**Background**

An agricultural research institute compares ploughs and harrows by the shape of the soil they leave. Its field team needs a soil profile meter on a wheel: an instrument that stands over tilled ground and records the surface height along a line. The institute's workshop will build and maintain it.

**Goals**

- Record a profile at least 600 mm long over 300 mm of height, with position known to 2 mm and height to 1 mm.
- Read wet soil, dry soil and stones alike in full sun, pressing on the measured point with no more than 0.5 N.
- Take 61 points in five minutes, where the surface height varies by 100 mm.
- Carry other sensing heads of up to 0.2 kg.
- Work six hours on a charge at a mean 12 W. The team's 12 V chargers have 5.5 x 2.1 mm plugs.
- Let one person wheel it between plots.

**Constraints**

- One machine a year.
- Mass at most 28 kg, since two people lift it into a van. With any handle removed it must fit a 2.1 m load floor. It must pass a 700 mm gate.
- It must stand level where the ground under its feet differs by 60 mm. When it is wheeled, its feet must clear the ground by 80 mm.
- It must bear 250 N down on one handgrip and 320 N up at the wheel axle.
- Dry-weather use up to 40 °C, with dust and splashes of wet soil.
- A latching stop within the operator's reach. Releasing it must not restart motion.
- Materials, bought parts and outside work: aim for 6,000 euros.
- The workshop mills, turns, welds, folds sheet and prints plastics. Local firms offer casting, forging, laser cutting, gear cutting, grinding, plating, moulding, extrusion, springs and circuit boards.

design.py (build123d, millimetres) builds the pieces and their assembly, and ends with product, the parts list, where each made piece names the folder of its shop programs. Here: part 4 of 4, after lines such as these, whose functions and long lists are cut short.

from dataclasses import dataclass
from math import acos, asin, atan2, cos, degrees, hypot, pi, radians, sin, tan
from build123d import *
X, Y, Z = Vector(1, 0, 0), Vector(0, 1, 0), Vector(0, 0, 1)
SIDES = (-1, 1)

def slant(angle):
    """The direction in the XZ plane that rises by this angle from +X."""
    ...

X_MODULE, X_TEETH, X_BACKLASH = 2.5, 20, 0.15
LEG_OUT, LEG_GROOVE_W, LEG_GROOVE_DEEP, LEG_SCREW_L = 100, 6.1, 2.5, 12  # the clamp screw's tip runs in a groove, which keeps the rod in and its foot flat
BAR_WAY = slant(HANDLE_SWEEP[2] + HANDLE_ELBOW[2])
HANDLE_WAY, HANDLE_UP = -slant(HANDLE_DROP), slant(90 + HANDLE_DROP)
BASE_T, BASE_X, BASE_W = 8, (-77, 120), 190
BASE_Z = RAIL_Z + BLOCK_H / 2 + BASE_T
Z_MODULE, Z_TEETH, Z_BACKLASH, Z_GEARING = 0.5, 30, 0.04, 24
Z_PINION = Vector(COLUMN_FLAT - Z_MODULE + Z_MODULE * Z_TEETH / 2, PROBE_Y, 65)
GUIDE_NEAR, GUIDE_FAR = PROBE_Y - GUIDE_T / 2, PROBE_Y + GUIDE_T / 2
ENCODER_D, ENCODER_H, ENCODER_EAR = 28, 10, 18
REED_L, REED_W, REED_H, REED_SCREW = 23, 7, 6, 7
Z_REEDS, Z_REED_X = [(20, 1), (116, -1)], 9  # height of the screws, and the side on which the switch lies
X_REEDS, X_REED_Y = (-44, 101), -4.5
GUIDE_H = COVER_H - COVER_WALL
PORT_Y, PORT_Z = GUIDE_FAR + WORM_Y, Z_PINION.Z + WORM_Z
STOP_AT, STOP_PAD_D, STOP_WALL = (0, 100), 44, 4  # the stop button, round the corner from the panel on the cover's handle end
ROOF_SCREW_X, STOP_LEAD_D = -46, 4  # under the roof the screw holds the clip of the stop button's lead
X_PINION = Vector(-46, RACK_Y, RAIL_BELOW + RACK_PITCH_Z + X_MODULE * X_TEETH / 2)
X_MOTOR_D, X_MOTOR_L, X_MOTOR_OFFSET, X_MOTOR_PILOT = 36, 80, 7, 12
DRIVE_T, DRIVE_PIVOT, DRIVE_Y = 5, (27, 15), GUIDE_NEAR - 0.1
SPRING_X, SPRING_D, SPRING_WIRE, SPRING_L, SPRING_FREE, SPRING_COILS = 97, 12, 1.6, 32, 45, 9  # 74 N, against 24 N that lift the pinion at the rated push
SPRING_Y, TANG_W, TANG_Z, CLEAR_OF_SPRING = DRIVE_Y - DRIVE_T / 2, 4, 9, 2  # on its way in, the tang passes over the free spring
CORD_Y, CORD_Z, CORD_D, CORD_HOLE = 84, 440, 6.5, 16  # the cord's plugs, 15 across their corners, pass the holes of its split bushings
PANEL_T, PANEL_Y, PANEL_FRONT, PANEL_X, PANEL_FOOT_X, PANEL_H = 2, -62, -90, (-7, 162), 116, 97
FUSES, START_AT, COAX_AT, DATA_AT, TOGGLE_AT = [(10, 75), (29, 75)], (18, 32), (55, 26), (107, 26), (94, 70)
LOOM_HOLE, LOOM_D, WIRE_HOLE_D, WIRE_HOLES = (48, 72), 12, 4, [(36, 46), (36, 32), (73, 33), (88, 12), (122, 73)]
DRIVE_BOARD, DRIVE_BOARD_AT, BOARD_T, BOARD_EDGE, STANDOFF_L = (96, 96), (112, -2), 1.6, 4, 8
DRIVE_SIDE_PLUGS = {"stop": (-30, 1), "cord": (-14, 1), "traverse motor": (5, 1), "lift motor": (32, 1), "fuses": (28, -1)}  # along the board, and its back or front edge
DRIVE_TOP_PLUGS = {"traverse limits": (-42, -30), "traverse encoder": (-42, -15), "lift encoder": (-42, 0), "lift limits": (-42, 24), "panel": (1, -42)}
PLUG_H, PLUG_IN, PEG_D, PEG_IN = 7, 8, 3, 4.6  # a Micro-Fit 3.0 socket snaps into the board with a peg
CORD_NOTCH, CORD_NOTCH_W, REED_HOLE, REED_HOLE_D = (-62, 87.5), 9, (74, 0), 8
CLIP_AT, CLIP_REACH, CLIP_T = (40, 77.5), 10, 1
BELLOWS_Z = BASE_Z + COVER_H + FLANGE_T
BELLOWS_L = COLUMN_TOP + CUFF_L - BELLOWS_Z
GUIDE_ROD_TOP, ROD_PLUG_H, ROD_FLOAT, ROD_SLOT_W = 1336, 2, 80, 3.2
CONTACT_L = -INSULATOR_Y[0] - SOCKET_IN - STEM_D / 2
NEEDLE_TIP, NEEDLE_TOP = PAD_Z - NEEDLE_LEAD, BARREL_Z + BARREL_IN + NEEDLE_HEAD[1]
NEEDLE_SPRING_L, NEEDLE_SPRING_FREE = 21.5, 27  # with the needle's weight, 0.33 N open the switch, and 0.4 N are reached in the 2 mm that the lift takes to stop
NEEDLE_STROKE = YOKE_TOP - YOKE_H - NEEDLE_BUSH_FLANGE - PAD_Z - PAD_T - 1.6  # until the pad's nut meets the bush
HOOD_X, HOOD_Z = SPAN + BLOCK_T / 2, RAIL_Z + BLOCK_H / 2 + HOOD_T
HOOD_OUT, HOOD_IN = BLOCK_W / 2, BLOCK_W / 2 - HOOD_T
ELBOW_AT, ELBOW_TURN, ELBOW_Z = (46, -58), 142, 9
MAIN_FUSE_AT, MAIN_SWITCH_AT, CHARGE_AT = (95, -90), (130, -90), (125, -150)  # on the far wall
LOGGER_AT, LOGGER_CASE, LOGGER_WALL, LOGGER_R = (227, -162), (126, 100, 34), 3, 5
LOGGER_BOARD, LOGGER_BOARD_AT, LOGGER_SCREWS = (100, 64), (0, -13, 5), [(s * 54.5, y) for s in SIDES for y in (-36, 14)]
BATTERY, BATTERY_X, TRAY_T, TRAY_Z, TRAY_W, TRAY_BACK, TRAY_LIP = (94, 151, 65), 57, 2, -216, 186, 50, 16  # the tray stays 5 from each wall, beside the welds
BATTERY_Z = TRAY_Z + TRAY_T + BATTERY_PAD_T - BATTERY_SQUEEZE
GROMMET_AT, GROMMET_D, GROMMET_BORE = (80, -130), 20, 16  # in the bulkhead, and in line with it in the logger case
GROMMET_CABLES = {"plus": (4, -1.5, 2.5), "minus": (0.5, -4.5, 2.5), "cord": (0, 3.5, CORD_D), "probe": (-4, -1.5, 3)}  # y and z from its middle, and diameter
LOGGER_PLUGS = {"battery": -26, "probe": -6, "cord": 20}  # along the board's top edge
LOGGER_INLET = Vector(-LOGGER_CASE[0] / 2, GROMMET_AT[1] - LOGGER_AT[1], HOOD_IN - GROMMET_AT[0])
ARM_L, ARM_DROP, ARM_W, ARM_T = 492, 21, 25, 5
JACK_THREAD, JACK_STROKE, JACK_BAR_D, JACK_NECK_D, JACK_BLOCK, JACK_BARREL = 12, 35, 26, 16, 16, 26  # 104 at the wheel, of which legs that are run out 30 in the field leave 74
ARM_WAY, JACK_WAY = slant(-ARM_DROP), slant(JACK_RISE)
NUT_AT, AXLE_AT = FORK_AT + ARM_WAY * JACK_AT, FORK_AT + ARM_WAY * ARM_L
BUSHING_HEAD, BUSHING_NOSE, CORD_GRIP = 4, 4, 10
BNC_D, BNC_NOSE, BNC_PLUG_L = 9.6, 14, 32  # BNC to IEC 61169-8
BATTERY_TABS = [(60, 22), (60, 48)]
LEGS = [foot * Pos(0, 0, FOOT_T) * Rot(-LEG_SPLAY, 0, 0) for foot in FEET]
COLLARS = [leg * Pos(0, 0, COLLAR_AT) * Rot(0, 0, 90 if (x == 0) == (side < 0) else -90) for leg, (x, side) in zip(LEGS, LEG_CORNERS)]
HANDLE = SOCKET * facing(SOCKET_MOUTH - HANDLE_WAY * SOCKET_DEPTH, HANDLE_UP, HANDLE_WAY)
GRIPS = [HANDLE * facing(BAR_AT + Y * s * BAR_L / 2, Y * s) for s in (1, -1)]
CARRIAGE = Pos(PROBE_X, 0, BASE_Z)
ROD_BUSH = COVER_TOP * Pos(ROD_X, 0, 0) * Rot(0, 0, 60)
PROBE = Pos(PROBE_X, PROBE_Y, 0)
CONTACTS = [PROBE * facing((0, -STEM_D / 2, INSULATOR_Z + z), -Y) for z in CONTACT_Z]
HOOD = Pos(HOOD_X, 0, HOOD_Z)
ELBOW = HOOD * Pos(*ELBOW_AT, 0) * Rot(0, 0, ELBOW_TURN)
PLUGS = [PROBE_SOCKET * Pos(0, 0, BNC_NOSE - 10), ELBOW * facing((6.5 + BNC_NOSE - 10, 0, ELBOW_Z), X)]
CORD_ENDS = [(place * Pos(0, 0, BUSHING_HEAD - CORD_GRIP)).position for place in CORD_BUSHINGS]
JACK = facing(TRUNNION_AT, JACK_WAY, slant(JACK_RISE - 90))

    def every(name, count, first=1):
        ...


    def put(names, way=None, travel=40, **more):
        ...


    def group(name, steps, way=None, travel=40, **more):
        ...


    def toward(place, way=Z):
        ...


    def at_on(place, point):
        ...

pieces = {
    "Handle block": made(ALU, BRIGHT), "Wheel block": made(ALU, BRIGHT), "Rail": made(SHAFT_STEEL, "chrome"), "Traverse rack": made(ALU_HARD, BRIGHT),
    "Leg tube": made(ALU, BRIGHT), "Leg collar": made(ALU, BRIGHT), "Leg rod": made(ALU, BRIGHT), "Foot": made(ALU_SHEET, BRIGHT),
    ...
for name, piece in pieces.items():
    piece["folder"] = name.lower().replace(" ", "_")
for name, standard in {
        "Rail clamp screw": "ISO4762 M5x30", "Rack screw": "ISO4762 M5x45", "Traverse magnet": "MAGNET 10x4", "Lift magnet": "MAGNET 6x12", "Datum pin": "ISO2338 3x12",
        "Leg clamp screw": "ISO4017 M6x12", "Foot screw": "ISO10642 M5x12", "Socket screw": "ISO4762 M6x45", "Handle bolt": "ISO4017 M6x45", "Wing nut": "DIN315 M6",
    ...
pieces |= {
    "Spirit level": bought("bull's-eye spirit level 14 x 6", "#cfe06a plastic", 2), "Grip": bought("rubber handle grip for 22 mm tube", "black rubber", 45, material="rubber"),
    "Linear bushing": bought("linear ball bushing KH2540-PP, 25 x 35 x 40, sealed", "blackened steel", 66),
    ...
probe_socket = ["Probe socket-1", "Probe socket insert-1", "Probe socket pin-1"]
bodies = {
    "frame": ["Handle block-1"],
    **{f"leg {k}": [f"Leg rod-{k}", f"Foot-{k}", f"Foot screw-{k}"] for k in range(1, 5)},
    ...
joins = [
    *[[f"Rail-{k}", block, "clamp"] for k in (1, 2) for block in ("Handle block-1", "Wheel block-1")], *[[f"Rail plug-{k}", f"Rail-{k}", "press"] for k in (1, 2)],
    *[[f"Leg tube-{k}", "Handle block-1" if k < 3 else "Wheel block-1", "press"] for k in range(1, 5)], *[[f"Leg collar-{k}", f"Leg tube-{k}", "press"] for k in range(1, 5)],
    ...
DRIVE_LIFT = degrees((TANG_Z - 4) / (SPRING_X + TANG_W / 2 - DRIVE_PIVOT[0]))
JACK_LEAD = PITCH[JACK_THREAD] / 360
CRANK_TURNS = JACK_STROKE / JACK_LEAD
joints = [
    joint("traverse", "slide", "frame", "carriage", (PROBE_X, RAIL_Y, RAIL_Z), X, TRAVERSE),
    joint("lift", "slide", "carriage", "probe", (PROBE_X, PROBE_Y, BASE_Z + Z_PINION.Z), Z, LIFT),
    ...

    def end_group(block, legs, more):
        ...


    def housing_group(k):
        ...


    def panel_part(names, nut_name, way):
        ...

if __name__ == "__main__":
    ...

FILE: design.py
    # The base is screwed to its housings while they ride on the finished beam, and the carriage is built up there.
    carriage_steps = [
        *group("base", [put("Carriage base-1"), put("Guide dowel-1", Z, 20), put("Rack brush-1", Z, 20),
                        *group("guide", [put("Guide block-1"), put("Lift bush-1", -Z), put("Lift bush-2", Z), put("Rod sleeve-1", -Z, 20),
                                         *group("roller", [put(["Roller inner ring-1", "Roller outer ring-1"]), put("Roller shim-1", -Y, 10), put("Roller shim-2", Y, 10)], -X), put("Roller pin-1", -Y, 45),
                                         put(every("Limit switch", 2, 3), Y), put(every("Limit switch screw", 4, 5), Y, 20)], Z),
                        put(every("Guide screw", 4), -Z, 25), put(every("Limit switch", 2), -Z, 20), put(every("Limit switch screw", 4), -Z, 20)], Z),
        put(every("Housing screw", 12), Z, 25),
        put("Cord plate-1", -Z), put("Cord plate screw-1", -X), put("Buffer post-1", -X), put("Buffer-1", -X), put("Long buffer post-1", X), put("Buffer-2", X),
        *group("lift rack", [put("Lift rack-1"), put(every("Lift magnet", 2), Y, 20)], Z, 250),
        put("Spring seat screw-1", Z, 20), put("Drive spring-1", Z, 20),
        *group("traverse drive", [put("Drive plate-1"), put(["Traverse motor-1", "Traverse motor shaft-1"], Y, 60), put(every("Traverse motor screw", 4), -Y, 20), put("Traverse pinion-1", -Y, 50),
                                  put("Traverse pinion screw-1", Z, 30), put(every("Encoder spacer", 2), -Y, 20), put("Encoder plate-1", -Y, 25), put(every("Encoder plate screw", 2), -Y, 20),
                                  put(["Encoder-1", "Encoder disc-1"], -Y, 25), put(every("Traverse encoder screw", 2), -Y, 20)], path=[Z * (SPRING_FREE - TANG_Z + CLEAR_OF_SPRING), -Y * 120]),
        put("Drive pivot screw-1", -Y, 25),
        *group("lift drive", [put(["Lift motor-1", "Lift motor shaft-1"]), put("Lift pinion-1", -Y, 50), put("Lift pinion screw-1", X, 15)], Y, 70),
        put(every("Lift motor screw", 3), -Y, 45), put(["Encoder-2", "Encoder disc-2"], -Y, 25), put(every("Lift encoder screw", 2), -Y, 20),
        *group("panel", [put("Panel-1"), put(every("Board standoff", 4), -Z, 15), put(["Panel grommet-1", *every("Wire grommet", 5)], -Y, 10), *panel_part(every("Fuse holder", 2), every("Fuse holder nut", 2), -Y),
                         *panel_part(["Start button-1", "Start button cap-1"], "Start button nut-1", -Y), put("Toggle switch-1", Y, 50), put("Toggle plate-1", -Y), put("Toggle nut-1", -Y),
                         put("Coaxial socket-1", -Y), put(every("Coaxial socket screw", 4), -Y), put(["Data socket-1", "Data socket insert-1"], -Y), put(every("Data socket screw", 4), -Y),
                         put(every("Data socket nut", 4), Y, 10), put("Drive board-1", Z), put(every("Drive board screw", 4), Z, 20)], Z, 150),
        put(every("Panel screw", 2), Z, 15), put("Lift buffer-1", -Z),
        *group("crosshead", [put("Crosshead-1"), put("Rack key-1", Z, 20)], -Z, 30), put("Stem-1", -Z, 30),
        *group("head", [put("Insulator-1"), put("Needle barrel-1", -Z, 20), put("Needle-1", Z, 220), put("Needle spring-1", Z, 30)], -Z, 30), put("Insulator screw-1", Y, 15),
        # The socket pushes the upper contact spring into the stem's bore, so it goes in after the stem, with a clamp across the insulator.
        put(every("Contact spring", 2), -Y, 20), put(probe_socket, -Y, 20),
        *group("yoke", [put("Yoke-1"), put("Needle bush-1", -Z, 20), put("Needle bush-2", Z, 40), put(every("Yoke rod", 2), Z, 20)], -Z, 280), put(every("Yoke rod screw", 2), -Y, 15),
        put("Pad nut-1", -Z, 35), put("Needle pad-1", -Z, 35), put("Pad nut-2", -Z, 35), put("Needle foot-1", -Z, 10)]
    # The cover goes on when the cord is plugged in. With its two screws and the rod bush undone, it lifts 140 into the bellows and frees plugs and clip.
    cover_steps = [
        *group("cover", [put("Cover-1"), put("Roof screw-1", Z, 20), put("Roof clip-1", -Z, 140), put("Roof nut-1", -Z, 140),
                         put("Stop button-1", -X, 50), put("Stop button nut-1", path=[X * 40, -Z * 120])], Z, 750),
        put("Bellows flange-1", Z, 600), put(every("Cover screw", 2), Z, 20), put("Rod bush-1", Z, 30), put("Oil screw-1", toward(ROD_BUSH, X), 10),
        *group("guide rod", [put("Guide rod-1"), put("Rod plug-1", -Z, 15), put("Rod plug-2", Z, 15)], Z, 480), put("Guide rod screw-1", Y, 15),
        put("Lift buffer-2", Z, 250), put("Lift stop washer-1", Z, 250), put("Lift stop pin-1", Y, 25), put("Bellows-1", Z, 600), put("Bellows cap-1", Z, 30)]
    jack_steps = [
        *group("fork", [put("Fork arm-1"), put("Fork tube-1", Y), put("Fork arm-2", Y), put("Hoop-1", slant(90 - ARM_DROP)), put("Fork bush-1", -Y), put("Fork bush-2", Y), put("Pivot axle-1", -Y, 210)]),
        *group("screw", [put("Jack spindle-1"), put("Jack nut-1", -JACK_WAY, 70), put("Castle nut-1", -JACK_WAY), put("Castle nut pin-1", -Y, 25),
                         put(["Thrust housing ring-1", "Thrust shaft ring-1"], JACK_WAY, 70), put("Jack trunnion-1", JACK_WAY, 70)], JACK_WAY, 100),
        put("Jack nut screw-1", Y, 25), put("Jack nut screw-2", -Y, 25), put("Jack rail-1", Y), put("Jack rail-2", -Y), put("Jack root-1", -X), put(every("Jack rail screw", 6), -X, 25)]
    hood_steps = [
        put("Hood-1"), put("End wall-1", -Z, 230), put("Far wall-1", Y), put("Doubler-1", -Z), put(every("Doubler rivet", 3), Z, 15), put("Elbow socket-1", Z), put("Elbow socket nut-1", -Z),
        *group("jack", jack_steps, path=[X * 5, -Z * 35, X * 450]), put("Pivot screw-1", -Y, 20), put("Pivot screw-2", Y, 20)]
    order = [
        *group("handle end", end_group("Handle block-1", (1, 2), [put("Spirit level-1", Z, 15), put("Datum pin-1", Z, 15), put("Handle socket-1", -X), put(every("Socket screw", 2), X, 50)])),
        put(every("Rail", 2), X, 60), put(every("Rail clamp screw", 4), Z), put(every("Rail plug", 2), -X, 25),
        *housing_group(1), *housing_group(2), *housing_group(3),
        *group("wheel end", end_group("Wheel block-1", (3, 4), [put(every("Hood dowel", 2), X, 15)]), X, 60),
        *group("rack", [put("Traverse rack-1"), put(every("Traverse magnet", 2), Y, 10)], -Z, 60),
        put("Rack screw-1", -X, 60), put("Rack screw-2", X, 60), put(every("Rail clamp screw", 4, 5), Z),
        *carriage_steps,
        *group("hood", hood_steps, X, 90), put(every("Hood screw", 4), path=[X * 60, -Z * 260]),

        put("Fuse holder-3", Y), put("Fuse holder nut-3", path=[-Y * 32, -Z * 150]),
        put("Toggle switch-2", path=[-Y * 20, -Z * 150]), put("Toggle nut-2", Y, 20), put("Charging socket-1", Y, 20), put("Charging socket nut-1", path=[-Y * 15, -Z * 90]),
        *group("bulkhead", [put("Bulkhead-1"), put("Grommet-1", X, 10)], -Z, 220), put(every("Bulkhead rivet", 3), -Y, 15), put(every("Bulkhead rivet", 3, 4), Y, 15),
        put("Cleat post-1", Y, 70), put("Cleat head-1", Y, 20),
        put("Coiled cord-1", in_place="threaded"), put("Cord bushing-1", X, 10), put("Cord bushing-2", -X, 60), put("Cord clip-1", Z, 15), put("Cord clip screw-1", Z, 15),
        *cover_steps,
        put("Logger gasket-1", path=[-Y * 5, -Z * 110]),
        *group("logger", [put("Logger case-1"), put("Logger board-1", Y, 20), put(every("Logger board screw", 4), Y, 20), put("Logger grommet-1", -X, 10)], path=[-Y * 2, -Z * 110]),
        put(every("Logger case screw", 4), Y, 20),
        *group("battery", [put("Battery tray-1"), put(every("Tray nut", 2), X, 10), put("Battery pad-1", Z), put(every("Battery buffer", 2), X, 10), put("Battery-1", Z, 80),
                           *group("strap", [put("Battery strap-1"), put(every("Strap nut", 2), Z, 10)], Z, 80), put(every("Strap screw", 2), -Z, 15)], -Z, 100),
        put(every("Tray screw", 2), -X, 15),
        *group("crank", [put("Crank stem-1"), put("Crank arm-1", toward(JACK, X)), put("Crank grip-1", JACK_WAY)], JACK_WAY, 70), put("Crank pin-1", -Y, 30),
        put(["Hub axle-1", *bodies["wheel"]], slant(-90 - ARM_DROP), 320), put("Axle washer-1", -Y, 20), put("Axle washer-2", Y, 20), put("Axle nut-1", -Y, 20), put("Axle nut-2", Y, 20),
        *group("handle", [put("Handle-1"), put("Handle bar-1", toward(HANDLE, BAR_WAY)), *[put(f"Grip-{k}", toward(grip), 120) for k, grip in enumerate(GRIPS, 1)]], HANDLE_WAY, 80),
        put(every("Handle bolt", 2), Y, 50), put(every("Wing nut", 2), -Y, 25),
        *[step for k, leg in enumerate(LEGS, 1) for step in (*group(f"leg {k}", [put(f"Leg rod-{k}"), put(f"Foot-{k}", -Z), put(f"Foot screw-{k}", -Z)], toward(leg, -Z), 580),
                                                             put(f"Leg clamp screw-{k}", toward(COLLARS[k - 1], Y), 20))],
        put("Lead plug-1", -Y, 20), put("Lead plug-2", toward(ELBOW, X), 12)]

    def laid(d, finish, bodies, corners, place=Pos(), r=None):
        """A cable from corner to corner, each rounded. bodies: the one that carries it, or one for each corner."""
        points = [at_on(place, c) for c in corners]
        bodies = [bodies] * len(points) if isinstance(bodies, str) else bodies
        runs = [b - a for a, b in zip(points, points[1:])]
        room = [run.length / (1 if k in (0, len(runs) - 1) else 2) for k, run in enumerate(runs)]
        stops = [(bodies[0], points[0], runs[0])]
        for k, (u, v) in enumerate(zip(runs, runs[1:]), 1):
            back = min((r or 4 * d) * tan(radians(u.get_angle(v)) / 2), room[k - 1], room[k])
            stops += [(bodies[k], points[k] - u.normalized() * back, u), (bodies[k], points[k] + v.normalized() * back, v)]
        stops.append((bodies[-1], points[-1], runs[-1]))
        kept = [stop for k, stop in enumerate(stops) if k == 0 or (stop[1] - stops[k - 1][1]).length > 0.01]
        return {"d": d, "finish": finish, "through": [[body, at, way.normalized()] for body, at, way in kept]}

    BOARD_TOP = PANEL_H - PANEL_T + STANDOFF_L + BOARD_T
    SIDE_PLUG_Z, OVER_BOARD = BOARD_TOP + PLUG_H / 2 + 1, GUIDE_H - 8

    def side_plug(name, y):
        """The last corner, at this y, and the contacts of a plug on an edge of the drive board."""
        along, edge = DRIVE_SIDE_PLUGS[name]
        return [(DRIVE_BOARD_AT[0] + along, at, SIDE_PLUG_Z) for at in (y, DRIVE_BOARD_AT[1] + edge * (DRIVE_BOARD[1] / 2 - PLUG_IN))]

    def top_plug(name, dx=0, dy=0, dip=0):
        x, y = DRIVE_TOP_PLUGS[name]
        return [(DRIVE_BOARD_AT[0] + x + dx, DRIVE_BOARD_AT[1] + y + dy, z) for z in (OVER_BOARD - dip, BOARD_TOP + PLUG_H)]

    def to_logger(name, x, cable=None, dx=0):
        """From a corner at this x through both grommets, and down into a plug of the logger."""
        dy, dz, _ = GROMMET_CABLES[cable or name]
        y, z, plug = GROMMET_AT[0] + dy, GROMMET_AT[1] + dz, LOGGER_AT[0] + LOGGER_PLUGS[name] + dx
        inside = LOGGER_AT[0] + LOGGER_INLET.X + 10
        return [(x, y, z), (inside, y, z), (plug, LOGGER_PLUG_Y, z), (plug, LOGGER_PLUG_Y, LOGGER_AT[1] + LOGGER_BOARD_AT[1] + LOGGER_BOARD[1] / 2 - PLUG_IN)]

    def panel_wire(pin, over_face, hole, end):
        """From the drive board over the panel's face, and through a hole to a terminal behind it."""
        front, (x, z) = PANEL_Y - 9, WIRE_HOLES[hole]
        corners = [*top_plug("panel", 2.5 * (pin - 4.5))[::-1], (over_face[0][0], front, OVER_BOARD - 10), *[(u, front, v) for u, v in over_face], (x, front, z), (x, end[1], z), end]
        return laid(2, BLUE, "carriage", corners, CARRIAGE, r=8)

    def return_wire(pin, end):
        """From a ground pin of the drive board round the end of its shelf to a terminal behind the panel."""
        x, y = PANEL_X[1] + 4, end[1]
        return laid(1.5, SHEATH, "carriage", [*top_plug("panel", 2.5 * (pin - 4.5))[::-1], (x, y, OVER_BOARD), (x, y, end[2]), end], CARRIAGE)

    BLUE, RED, GREY, SHEATH = "#7fa6e6 plastic", "red plastic", "grey plastic", "black rubber"
    LOGGER_PLUG_Y = HOOD_IN - LOGGER_BOARD_AT[2] - BOARD_T - PLUG_H / 2 - 1
    (CORD_X, CORD_UP_Y), (REED_HOLE_X, REED_HOLE_Y) = CORD_NOTCH, REED_HOLE
    STOP_LEAD_X, STOP_LEAD_Z = ROOF_SCREW_X - CLIP_REACH, GUIDE_H - STOP_LEAD_D / 2 - CLIP_T
    TAB_X, REED_Y, REED_Z = BATTERY_X + BATTERY[0] / 2 + 7, X_REED_Y - REED_W, -BASE_T - REED_H / 2 - 0.5
    MINUS_TAB, PLUS_TAB = [(TAB_X, y, BATTERY_Z + z) for y, z in BATTERY_TABS]
    LEAD_ENDS = [at_on(plug, Z * z) for plug, z in zip((PLUGS[0], PLUGS[0], PLUGS[1], PLUGS[1]), (BNC_PLUG_L, BNC_PLUG_L + 12, BNC_PLUG_L + 55, BNC_PLUG_L))]
    LEAD_HANG = [(548, -68, 350), (610, -88, 317), (712, -120, 284), (843, -160, 246), (879, -190, 182), (888, -220, 86), (921, -238, 43), (985, -248, 32), (1039, -248, 68),
                 (1045, -225, 151), (1016, -195, 250), (972, -155, 359), (952, -125, 438), (950, -85, 497), (963, -28, 501)]

    # Battery 12 V 9 Ah -> main fuse T2.5 A -> charging socket, and main switch -> logger board, where a MOSFET blocks a reversed battery. Two rails go up the coiled cord (3 A a core):
    #   logic, 12 V 0.3 A, fuse 0.5 A: the controller module of each board, whose regulator gives 5 V 0.1 A to comparator, memory, encoders and reed switches;
    #   motors, 12 V 2.1 A rated, 3 A at the peak -> stop button -> relay: fuse T0.63 A -> DRV8871, limit 0.64 A -> traverse motor; fuse T2 A -> DRV8871, limit 2.37 A -> lift motor.
    # The relay holds itself: after a stop, only the start button closes it again. The controller reads the rail behind it, and switches off a motor whose encoder stands for 0.2 s.
    # The worm is the lift's brake; the driver shorts the traverse motor at rest. Encoders, four reed switches, both buttons, toggle and both sockets go to the drive board.
    # The green lead, core and screen, takes the touch switch to the logger's comparator. No current passes the soil, and a broken lead reads as a touch.
    # The contact signal goes up the cord with the serial pair. A cable to a plug holds all of that plug's cores, and a fuse's cable both of its own
    cables = [
        laid(2.5, RED, "frame", [PLUS_TAB, (TAB_X + 12, *PLUS_TAB[1:]), (TAB_X + 12, 70, -128), (MAIN_FUSE_AT[0], 70, -128), (MAIN_FUSE_AT[0], 70, MAIN_FUSE_AT[1])], HOOD),
        laid(2.5, RED, "frame", [(MAIN_FUSE_AT[0] + 5, 76, MAIN_FUSE_AT[1]), (108, 76, MAIN_FUSE_AT[1]), (117, 84, MAIN_SWITCH_AT[1]), (MAIN_SWITCH_AT[0] - 5, 84, MAIN_SWITCH_AT[1])], HOOD),
        laid(2.5, RED, "frame", [(MAIN_SWITCH_AT[0], 84, MAIN_SWITCH_AT[1]), *to_logger("battery", MAIN_SWITCH_AT[0], "plus", 2)], HOOD),
        laid(2.5, SHEATH, "frame", [MINUS_TAB, (TAB_X + 19, *MINUS_TAB[1:]), *to_logger("battery", TAB_X + 19, "minus", -2)], HOOD),
        laid(STOP_LEAD_D, GREY, "carriage", [(STOP_LEAD_X, -10.5, STOP_AT[1]), (STOP_LEAD_X, -28, STOP_AT[1]), (STOP_LEAD_X, -28, STOP_LEAD_Z), (STOP_LEAD_X, 76, STOP_LEAD_Z), (20, 76, STOP_LEAD_Z),
                                             *side_plug("stop", 76)], CARRIAGE),
        laid(CORD_D, SHEATH, "frame", [(CORD_GRIP - BUSHING_HEAD, CORD_Y, CORD_Z - HOOD_Z), (60, CORD_Y, CORD_Z - HOOD_Z), *to_logger("cord", 60)], HOOD),
        laid(3, SHEATH, "frame", [(*ELBOW_AT, -14), (*ELBOW_AT, -54), (ELBOW_AT[0], GROMMET_AT[0] - 4, -54), *to_logger("probe", ELBOW_AT[0])], HOOD),
        laid(3, "#6fae6a plastic", ["probe"] * 2 + ["frame"] * (len(LEAD_HANG) + 2), [*LEAD_ENDS[:2], *LEAD_HANG, *LEAD_ENDS[2:]], r=300),
        laid(CORD_D, SHEATH, "carriage", [at_on(CARRIAGE.inverse(), CORD_ENDS[0]), (CORD_X - 2, CORD_Y, CORD_Z - BASE_Z), *[(CORD_X - 15, CORD_UP_Y, z) for z in (-50, -32)],
                                          (CORD_X, CORD_UP_Y, -17), *[(x, CORD_UP_Y, 27) for x in (CORD_X, -18)],
                                          *[(x, CORD_UP_Y, CORD_D / 2 + CLIP_T) for x in (15, side_plug("cord", 0)[0][0])], *side_plug("cord", CORD_UP_Y)], CARRIAGE),
        laid(3, RED, ["drive plate"] * 2 + ["carriage"] * 4, [(X_PINION.X, DRIVE_Y + X_MOTOR_L - 3, 30), (X_PINION.X, 79, 30), (X_PINION.X, 79, PANEL_H), (95, 79, PANEL_H), *side_plug("traverse motor", 79)], CARRIAGE),
        laid(4, RED, "carriage", [(DRIVE_BOARD_AT[0] + DRIVE_SIDE_PLUGS["lift motor"][0], PORT_Y + 18, PORT_Z + 24), *side_plug("lift motor", PORT_Y + 18)], CARRIAGE),
        laid(3, GREY, ["drive plate"] + ["carriage"] * 3, [(X_PINION.X, -49, X_PINION.Z + ENCODER_D / 2), (X_PINION.X, -49, OVER_BOARD), *top_plug("traverse encoder")], CARRIAGE),
        laid(3, GREY, "carriage", [(Z_PINION.X + ENCODER_D / 2, -17, Z_PINION.Z), (42, -17, Z_PINION.Z), (42, -17, OVER_BOARD), (63, -13, OVER_BOARD), *top_plug("lift encoder", dip=7)], CARRIAGE),
        *[laid(2, GREY, "carriage", [(x - s * REED_L / 2, REED_Y, REED_Z), (REED_HOLE_X + s * 11, REED_Y, REED_Z), (REED_HOLE_X + s * 1.2, REED_HOLE_Y, REED_Z), (REED_HOLE_X + s * 1.2, REED_HOLE_Y, 56),
                                     (57 + s * 1.2, -44, 84), (57 + s * 1.2, -44, OVER_BOARD), *top_plug("traverse limits", 0, -2.5 * s)], CARRIAGE) for x, s in zip(X_REEDS, SIDES)],
        *[laid(2, GREY, "carriage", [(Z_REED_X + REED_L / 2, GUIDE_FAR + 3, z + s * REED_W), (46 + 2 * s, GUIDE_FAR + 3, z + s * REED_W), (46 + 2 * s, GUIDE_FAR + 3, OVER_BOARD),
                                     (DRIVE_BOARD_AT[0] - 46, GUIDE_FAR + 3, OVER_BOARD), top_plug("lift limits", 0, 2.5 * s)[1]], CARRIAGE) for z, s in Z_REEDS],
        *[laid(3, "#6a5a9c plastic", "carriage", [(x, PANEL_Y + 30, z), (LOOM_HOLE[0] + 1.6 * s, PANEL_Y + 30, LOOM_HOLE[1] - 1.6 * s), (LOOM_HOLE[0] + 1.6 * s, PANEL_Y - 14, LOOM_HOLE[1] - 1.6 * s),
                                                  (82, PANEL_Y - 14, 64 - 1.6 * s), (100, PANEL_Y - 14, 50 - 1.6 * s), (146 + 1.6 * s, PANEL_Y - 14, 58 - 1.6 * s), *side_plug("fuses", PANEL_Y - 14)], CARRIAGE)
          for (x, z), s in zip(FUSES, (1, -1))],
        panel_wire(1, [(38, 68)], 0, (START_AT[0] + 3, PANEL_Y + 21, START_AT[1] + 6)),
        panel_wire(2, [(56, 74), (62, 52)], 1, (START_AT[0] + 7, PANEL_Y + 21, START_AT[1])),
        panel_wire(3, [(42, 64), (79, 46)], 2, (COAX_AT[0] + 1, PANEL_Y + 8, COAX_AT[1])),
        panel_wire(4, [(76, 83), (92, 68), (78, 24)], 3, (DATA_AT[0] - 3, PANEL_Y + 11, DATA_AT[1] - 8)),
        panel_wire(5, [(46, 76), (85, 79)], 4, (TOGGLE_AT[0] + 5, PANEL_Y + 16, TOGGLE_AT[1])),
        return_wire(6, (TOGGLE_AT[0] + 5, PANEL_Y + 18, TOGGLE_AT[1])), return_wire(7, (DATA_AT[0] + 9, PANEL_Y + 10, DATA_AT[1])),
        laid(1.5, SHEATH, "carriage", [(DATA_AT[0] - 9, PANEL_Y + 10, DATA_AT[1]), (COAX_AT[0] + 20, PANEL_Y + 10, COAX_AT[1]), (COAX_AT[0] + 5, PANEL_Y + 3.5, COAX_AT[1])], CARRIAGE),
        laid(1.5, RED, "frame", [(CHARGE_AT[0] - 2, 87, CHARGE_AT[1]), (CHARGE_AT[0] - 2, 80, CHARGE_AT[1]), (104, 88, -130), (104, 88, -100), (MAIN_FUSE_AT[0] + 5, 78, MAIN_FUSE_AT[1])], HOOD),
        laid(1.5, SHEATH, "frame", [(CHARGE_AT[0] + 2, 87, CHARGE_AT[1]), (CHARGE_AT[0] + 2, 78, CHARGE_AT[1]), (TAB_X + 10, 70, MINUS_TAB[2]), MINUS_TAB], HOOD)]

    product = {
        "name": "Soil profile meter", "yearly": 1, "pieces": pieces, "bodies": bodies, "joins": joins, "joints": joints, "order": order, "cables": cables,
        "stops": [{"joint": "needle", "at": 0, "between": ["Needle-1", "Needle barrel-1"]}, {"joint": "needle", "at": NEEDLE_STROKE, "between": ["Pad nut-1", "Needle bush-1"]},
                  *[{"joint": "guide rod", "at": at, "between": ["Guide rod-1", "Guide rod screw-1"]} for at in (0, ROD_FLOAT)],
                  *[{"joint": f"leg {k}", "at": LEG_OUT, "between": [f"Leg rod-{k}", f"Leg clamp screw-{k}"]} for k in range(1, 5)],
                  {"joint": "drive plate", "at": 0, "between": ["Drive plate-1", "Carriage base-1"]}, {"joint": "drive plate", "at": DRIVE_LIFT, "between": ["Drive plate-1", "Spring seat screw-1"]},
                  {"joint": "crank", "at": 0, "between": ["Jack nut-1", "Jack spindle-1"]}, {"joint": "crank", "at": CRANK_TURNS, "between": ["Jack nut-1", "Castle nut-1"]}],
        "loops": [{"between": ["jack nut", "fork"], "at": NUT_AT, "axis": Y}],
        "couples": [{"follows": "traverse pinion", "drive": "traverse", "ratio": degrees(2 / (X_MODULE * X_TEETH)), "between": ["Traverse pinion-1", "Traverse rack-1"]},
                    {"follows": "lift pinion", "drive": "lift", "ratio": degrees(2 / (Z_MODULE * Z_TEETH)), "between": ["Lift pinion-1", "Lift rack-1"]},
                    {"follows": "roller", "drive": "lift", "friction": True, "between": ["Roller outer ring-1", "Lift rack-1"]},
                    {"follows": "jack nut", "drive": "crank", "ratio": JACK_LEAD, "between": ["Jack nut-1", "Jack spindle-1"]}],
        "springs": [{"copy": "Needle spring-1", "from": ["needle", at_on(PROBE, Z * NEEDLE_TOP)], "to": ["probe", at_on(PROBE, Z * (NEEDLE_TOP + NEEDLE_SPRING_L))]},
                    {"copy": "Drive spring-1", "from": ["carriage", at_on(CARRIAGE, (SPRING_X, SPRING_Y, 0))], "to": ["drive plate", at_on(CARRIAGE, (SPRING_X, SPRING_Y, SPRING_L))]},
                    *[{"copy": f"Contact spring-{k}", "from": ["probe", place.position], "to": ["probe", at_on(place, Z * CONTACT_L)]} for k, place in enumerate(CONTACTS, 1)],
                    {"copy": "Bellows-1", "from": ["carriage", at_on(PROBE, Z * BELLOWS_Z)], "to": ["probe", at_on(PROBE, Z * (BELLOWS_Z + BELLOWS_L))]},
                    {"copy": "Coiled cord-1", "from": ["carriage", CORD_ENDS[0]], "to": ["frame", CORD_ENDS[1]]}],
        # Traverse: 19 mN m x 120 x 0.6 gives 1.4 N m, and the gearhead is rated 0.8; on a pitch radius of 25 that is 32 N, at 25 rpm 65 mm/s. Cord and seals ask 15 N.
        # Lift: 57 mN m x 24 x 0.4 gives 0.55 N m, and the gearhead is rated 0.4; on 7.5 that is 53 N, at 125 rpm 98 mm/s.
        # At the drivers' limits, 0.64 and 2.37 A, they give 1.2 and 0.6 N m: the one and a half times their rating that the gearheads bear for a moment.
        "drives": [{"joint": "traverse", "by": ["Traverse motor-1", "Traverse motor shaft-1"], "rated": 32, "peak": 47, "speed": 65},
                   {"joint": "lift", "by": ["Lift motor-1", "Lift motor shaft-1"], "rated": 53, "peak": 80, "speed": 98, "brake": True}],
        "tools": [{"on": "Needle foot-1", "at": at_on(PROBE, Z * NEEDLE_TIP), "payload_kg": 0.2}],
        "digs": ["Needle-1", "Needle foot-1", "Needle pad-1", "Guide rod-1", "Rod plug-1"],
        "show": [{"move": {"traverse": 230, "lift": 20}, "seconds": 0.9}, {"move": {"lift": -165}, "seconds": 0.7}, {"move": {"lift": -60}, "seconds": 0.5}, {"move": {"traverse": -50}, "seconds": 0.7},
                 {"move": {"lift": -135}, "seconds": 0.5}, {"move": {"lift": -60}, "seconds": 0.4}, {"move": {"traverse": -330}, "seconds": 0.7}, {"move": {"lift": -169}, "seconds": 0.5},
                 {"move": {"lift": 0}, "seconds": 0.6}, {"move": {"traverse": 0}, "seconds": 0.8}],
        "spec": {"grams": 25300, "volts": 12, "watts": 12, "run_hours": 6,
                 "work": [{"drive": "crank", "by": "hand", "out": "jack nut", "travel": JACK_STROKE, "newtons": 510}],  # with 160 N on the wheel
                 "loads": [{"on": "Grip-1", "newtons": 250, "way": -Z}, {"on": "Hub axle-1", "newtons": 320, "way": Z}, {"joint": "crank", "newtons": 200}]}}
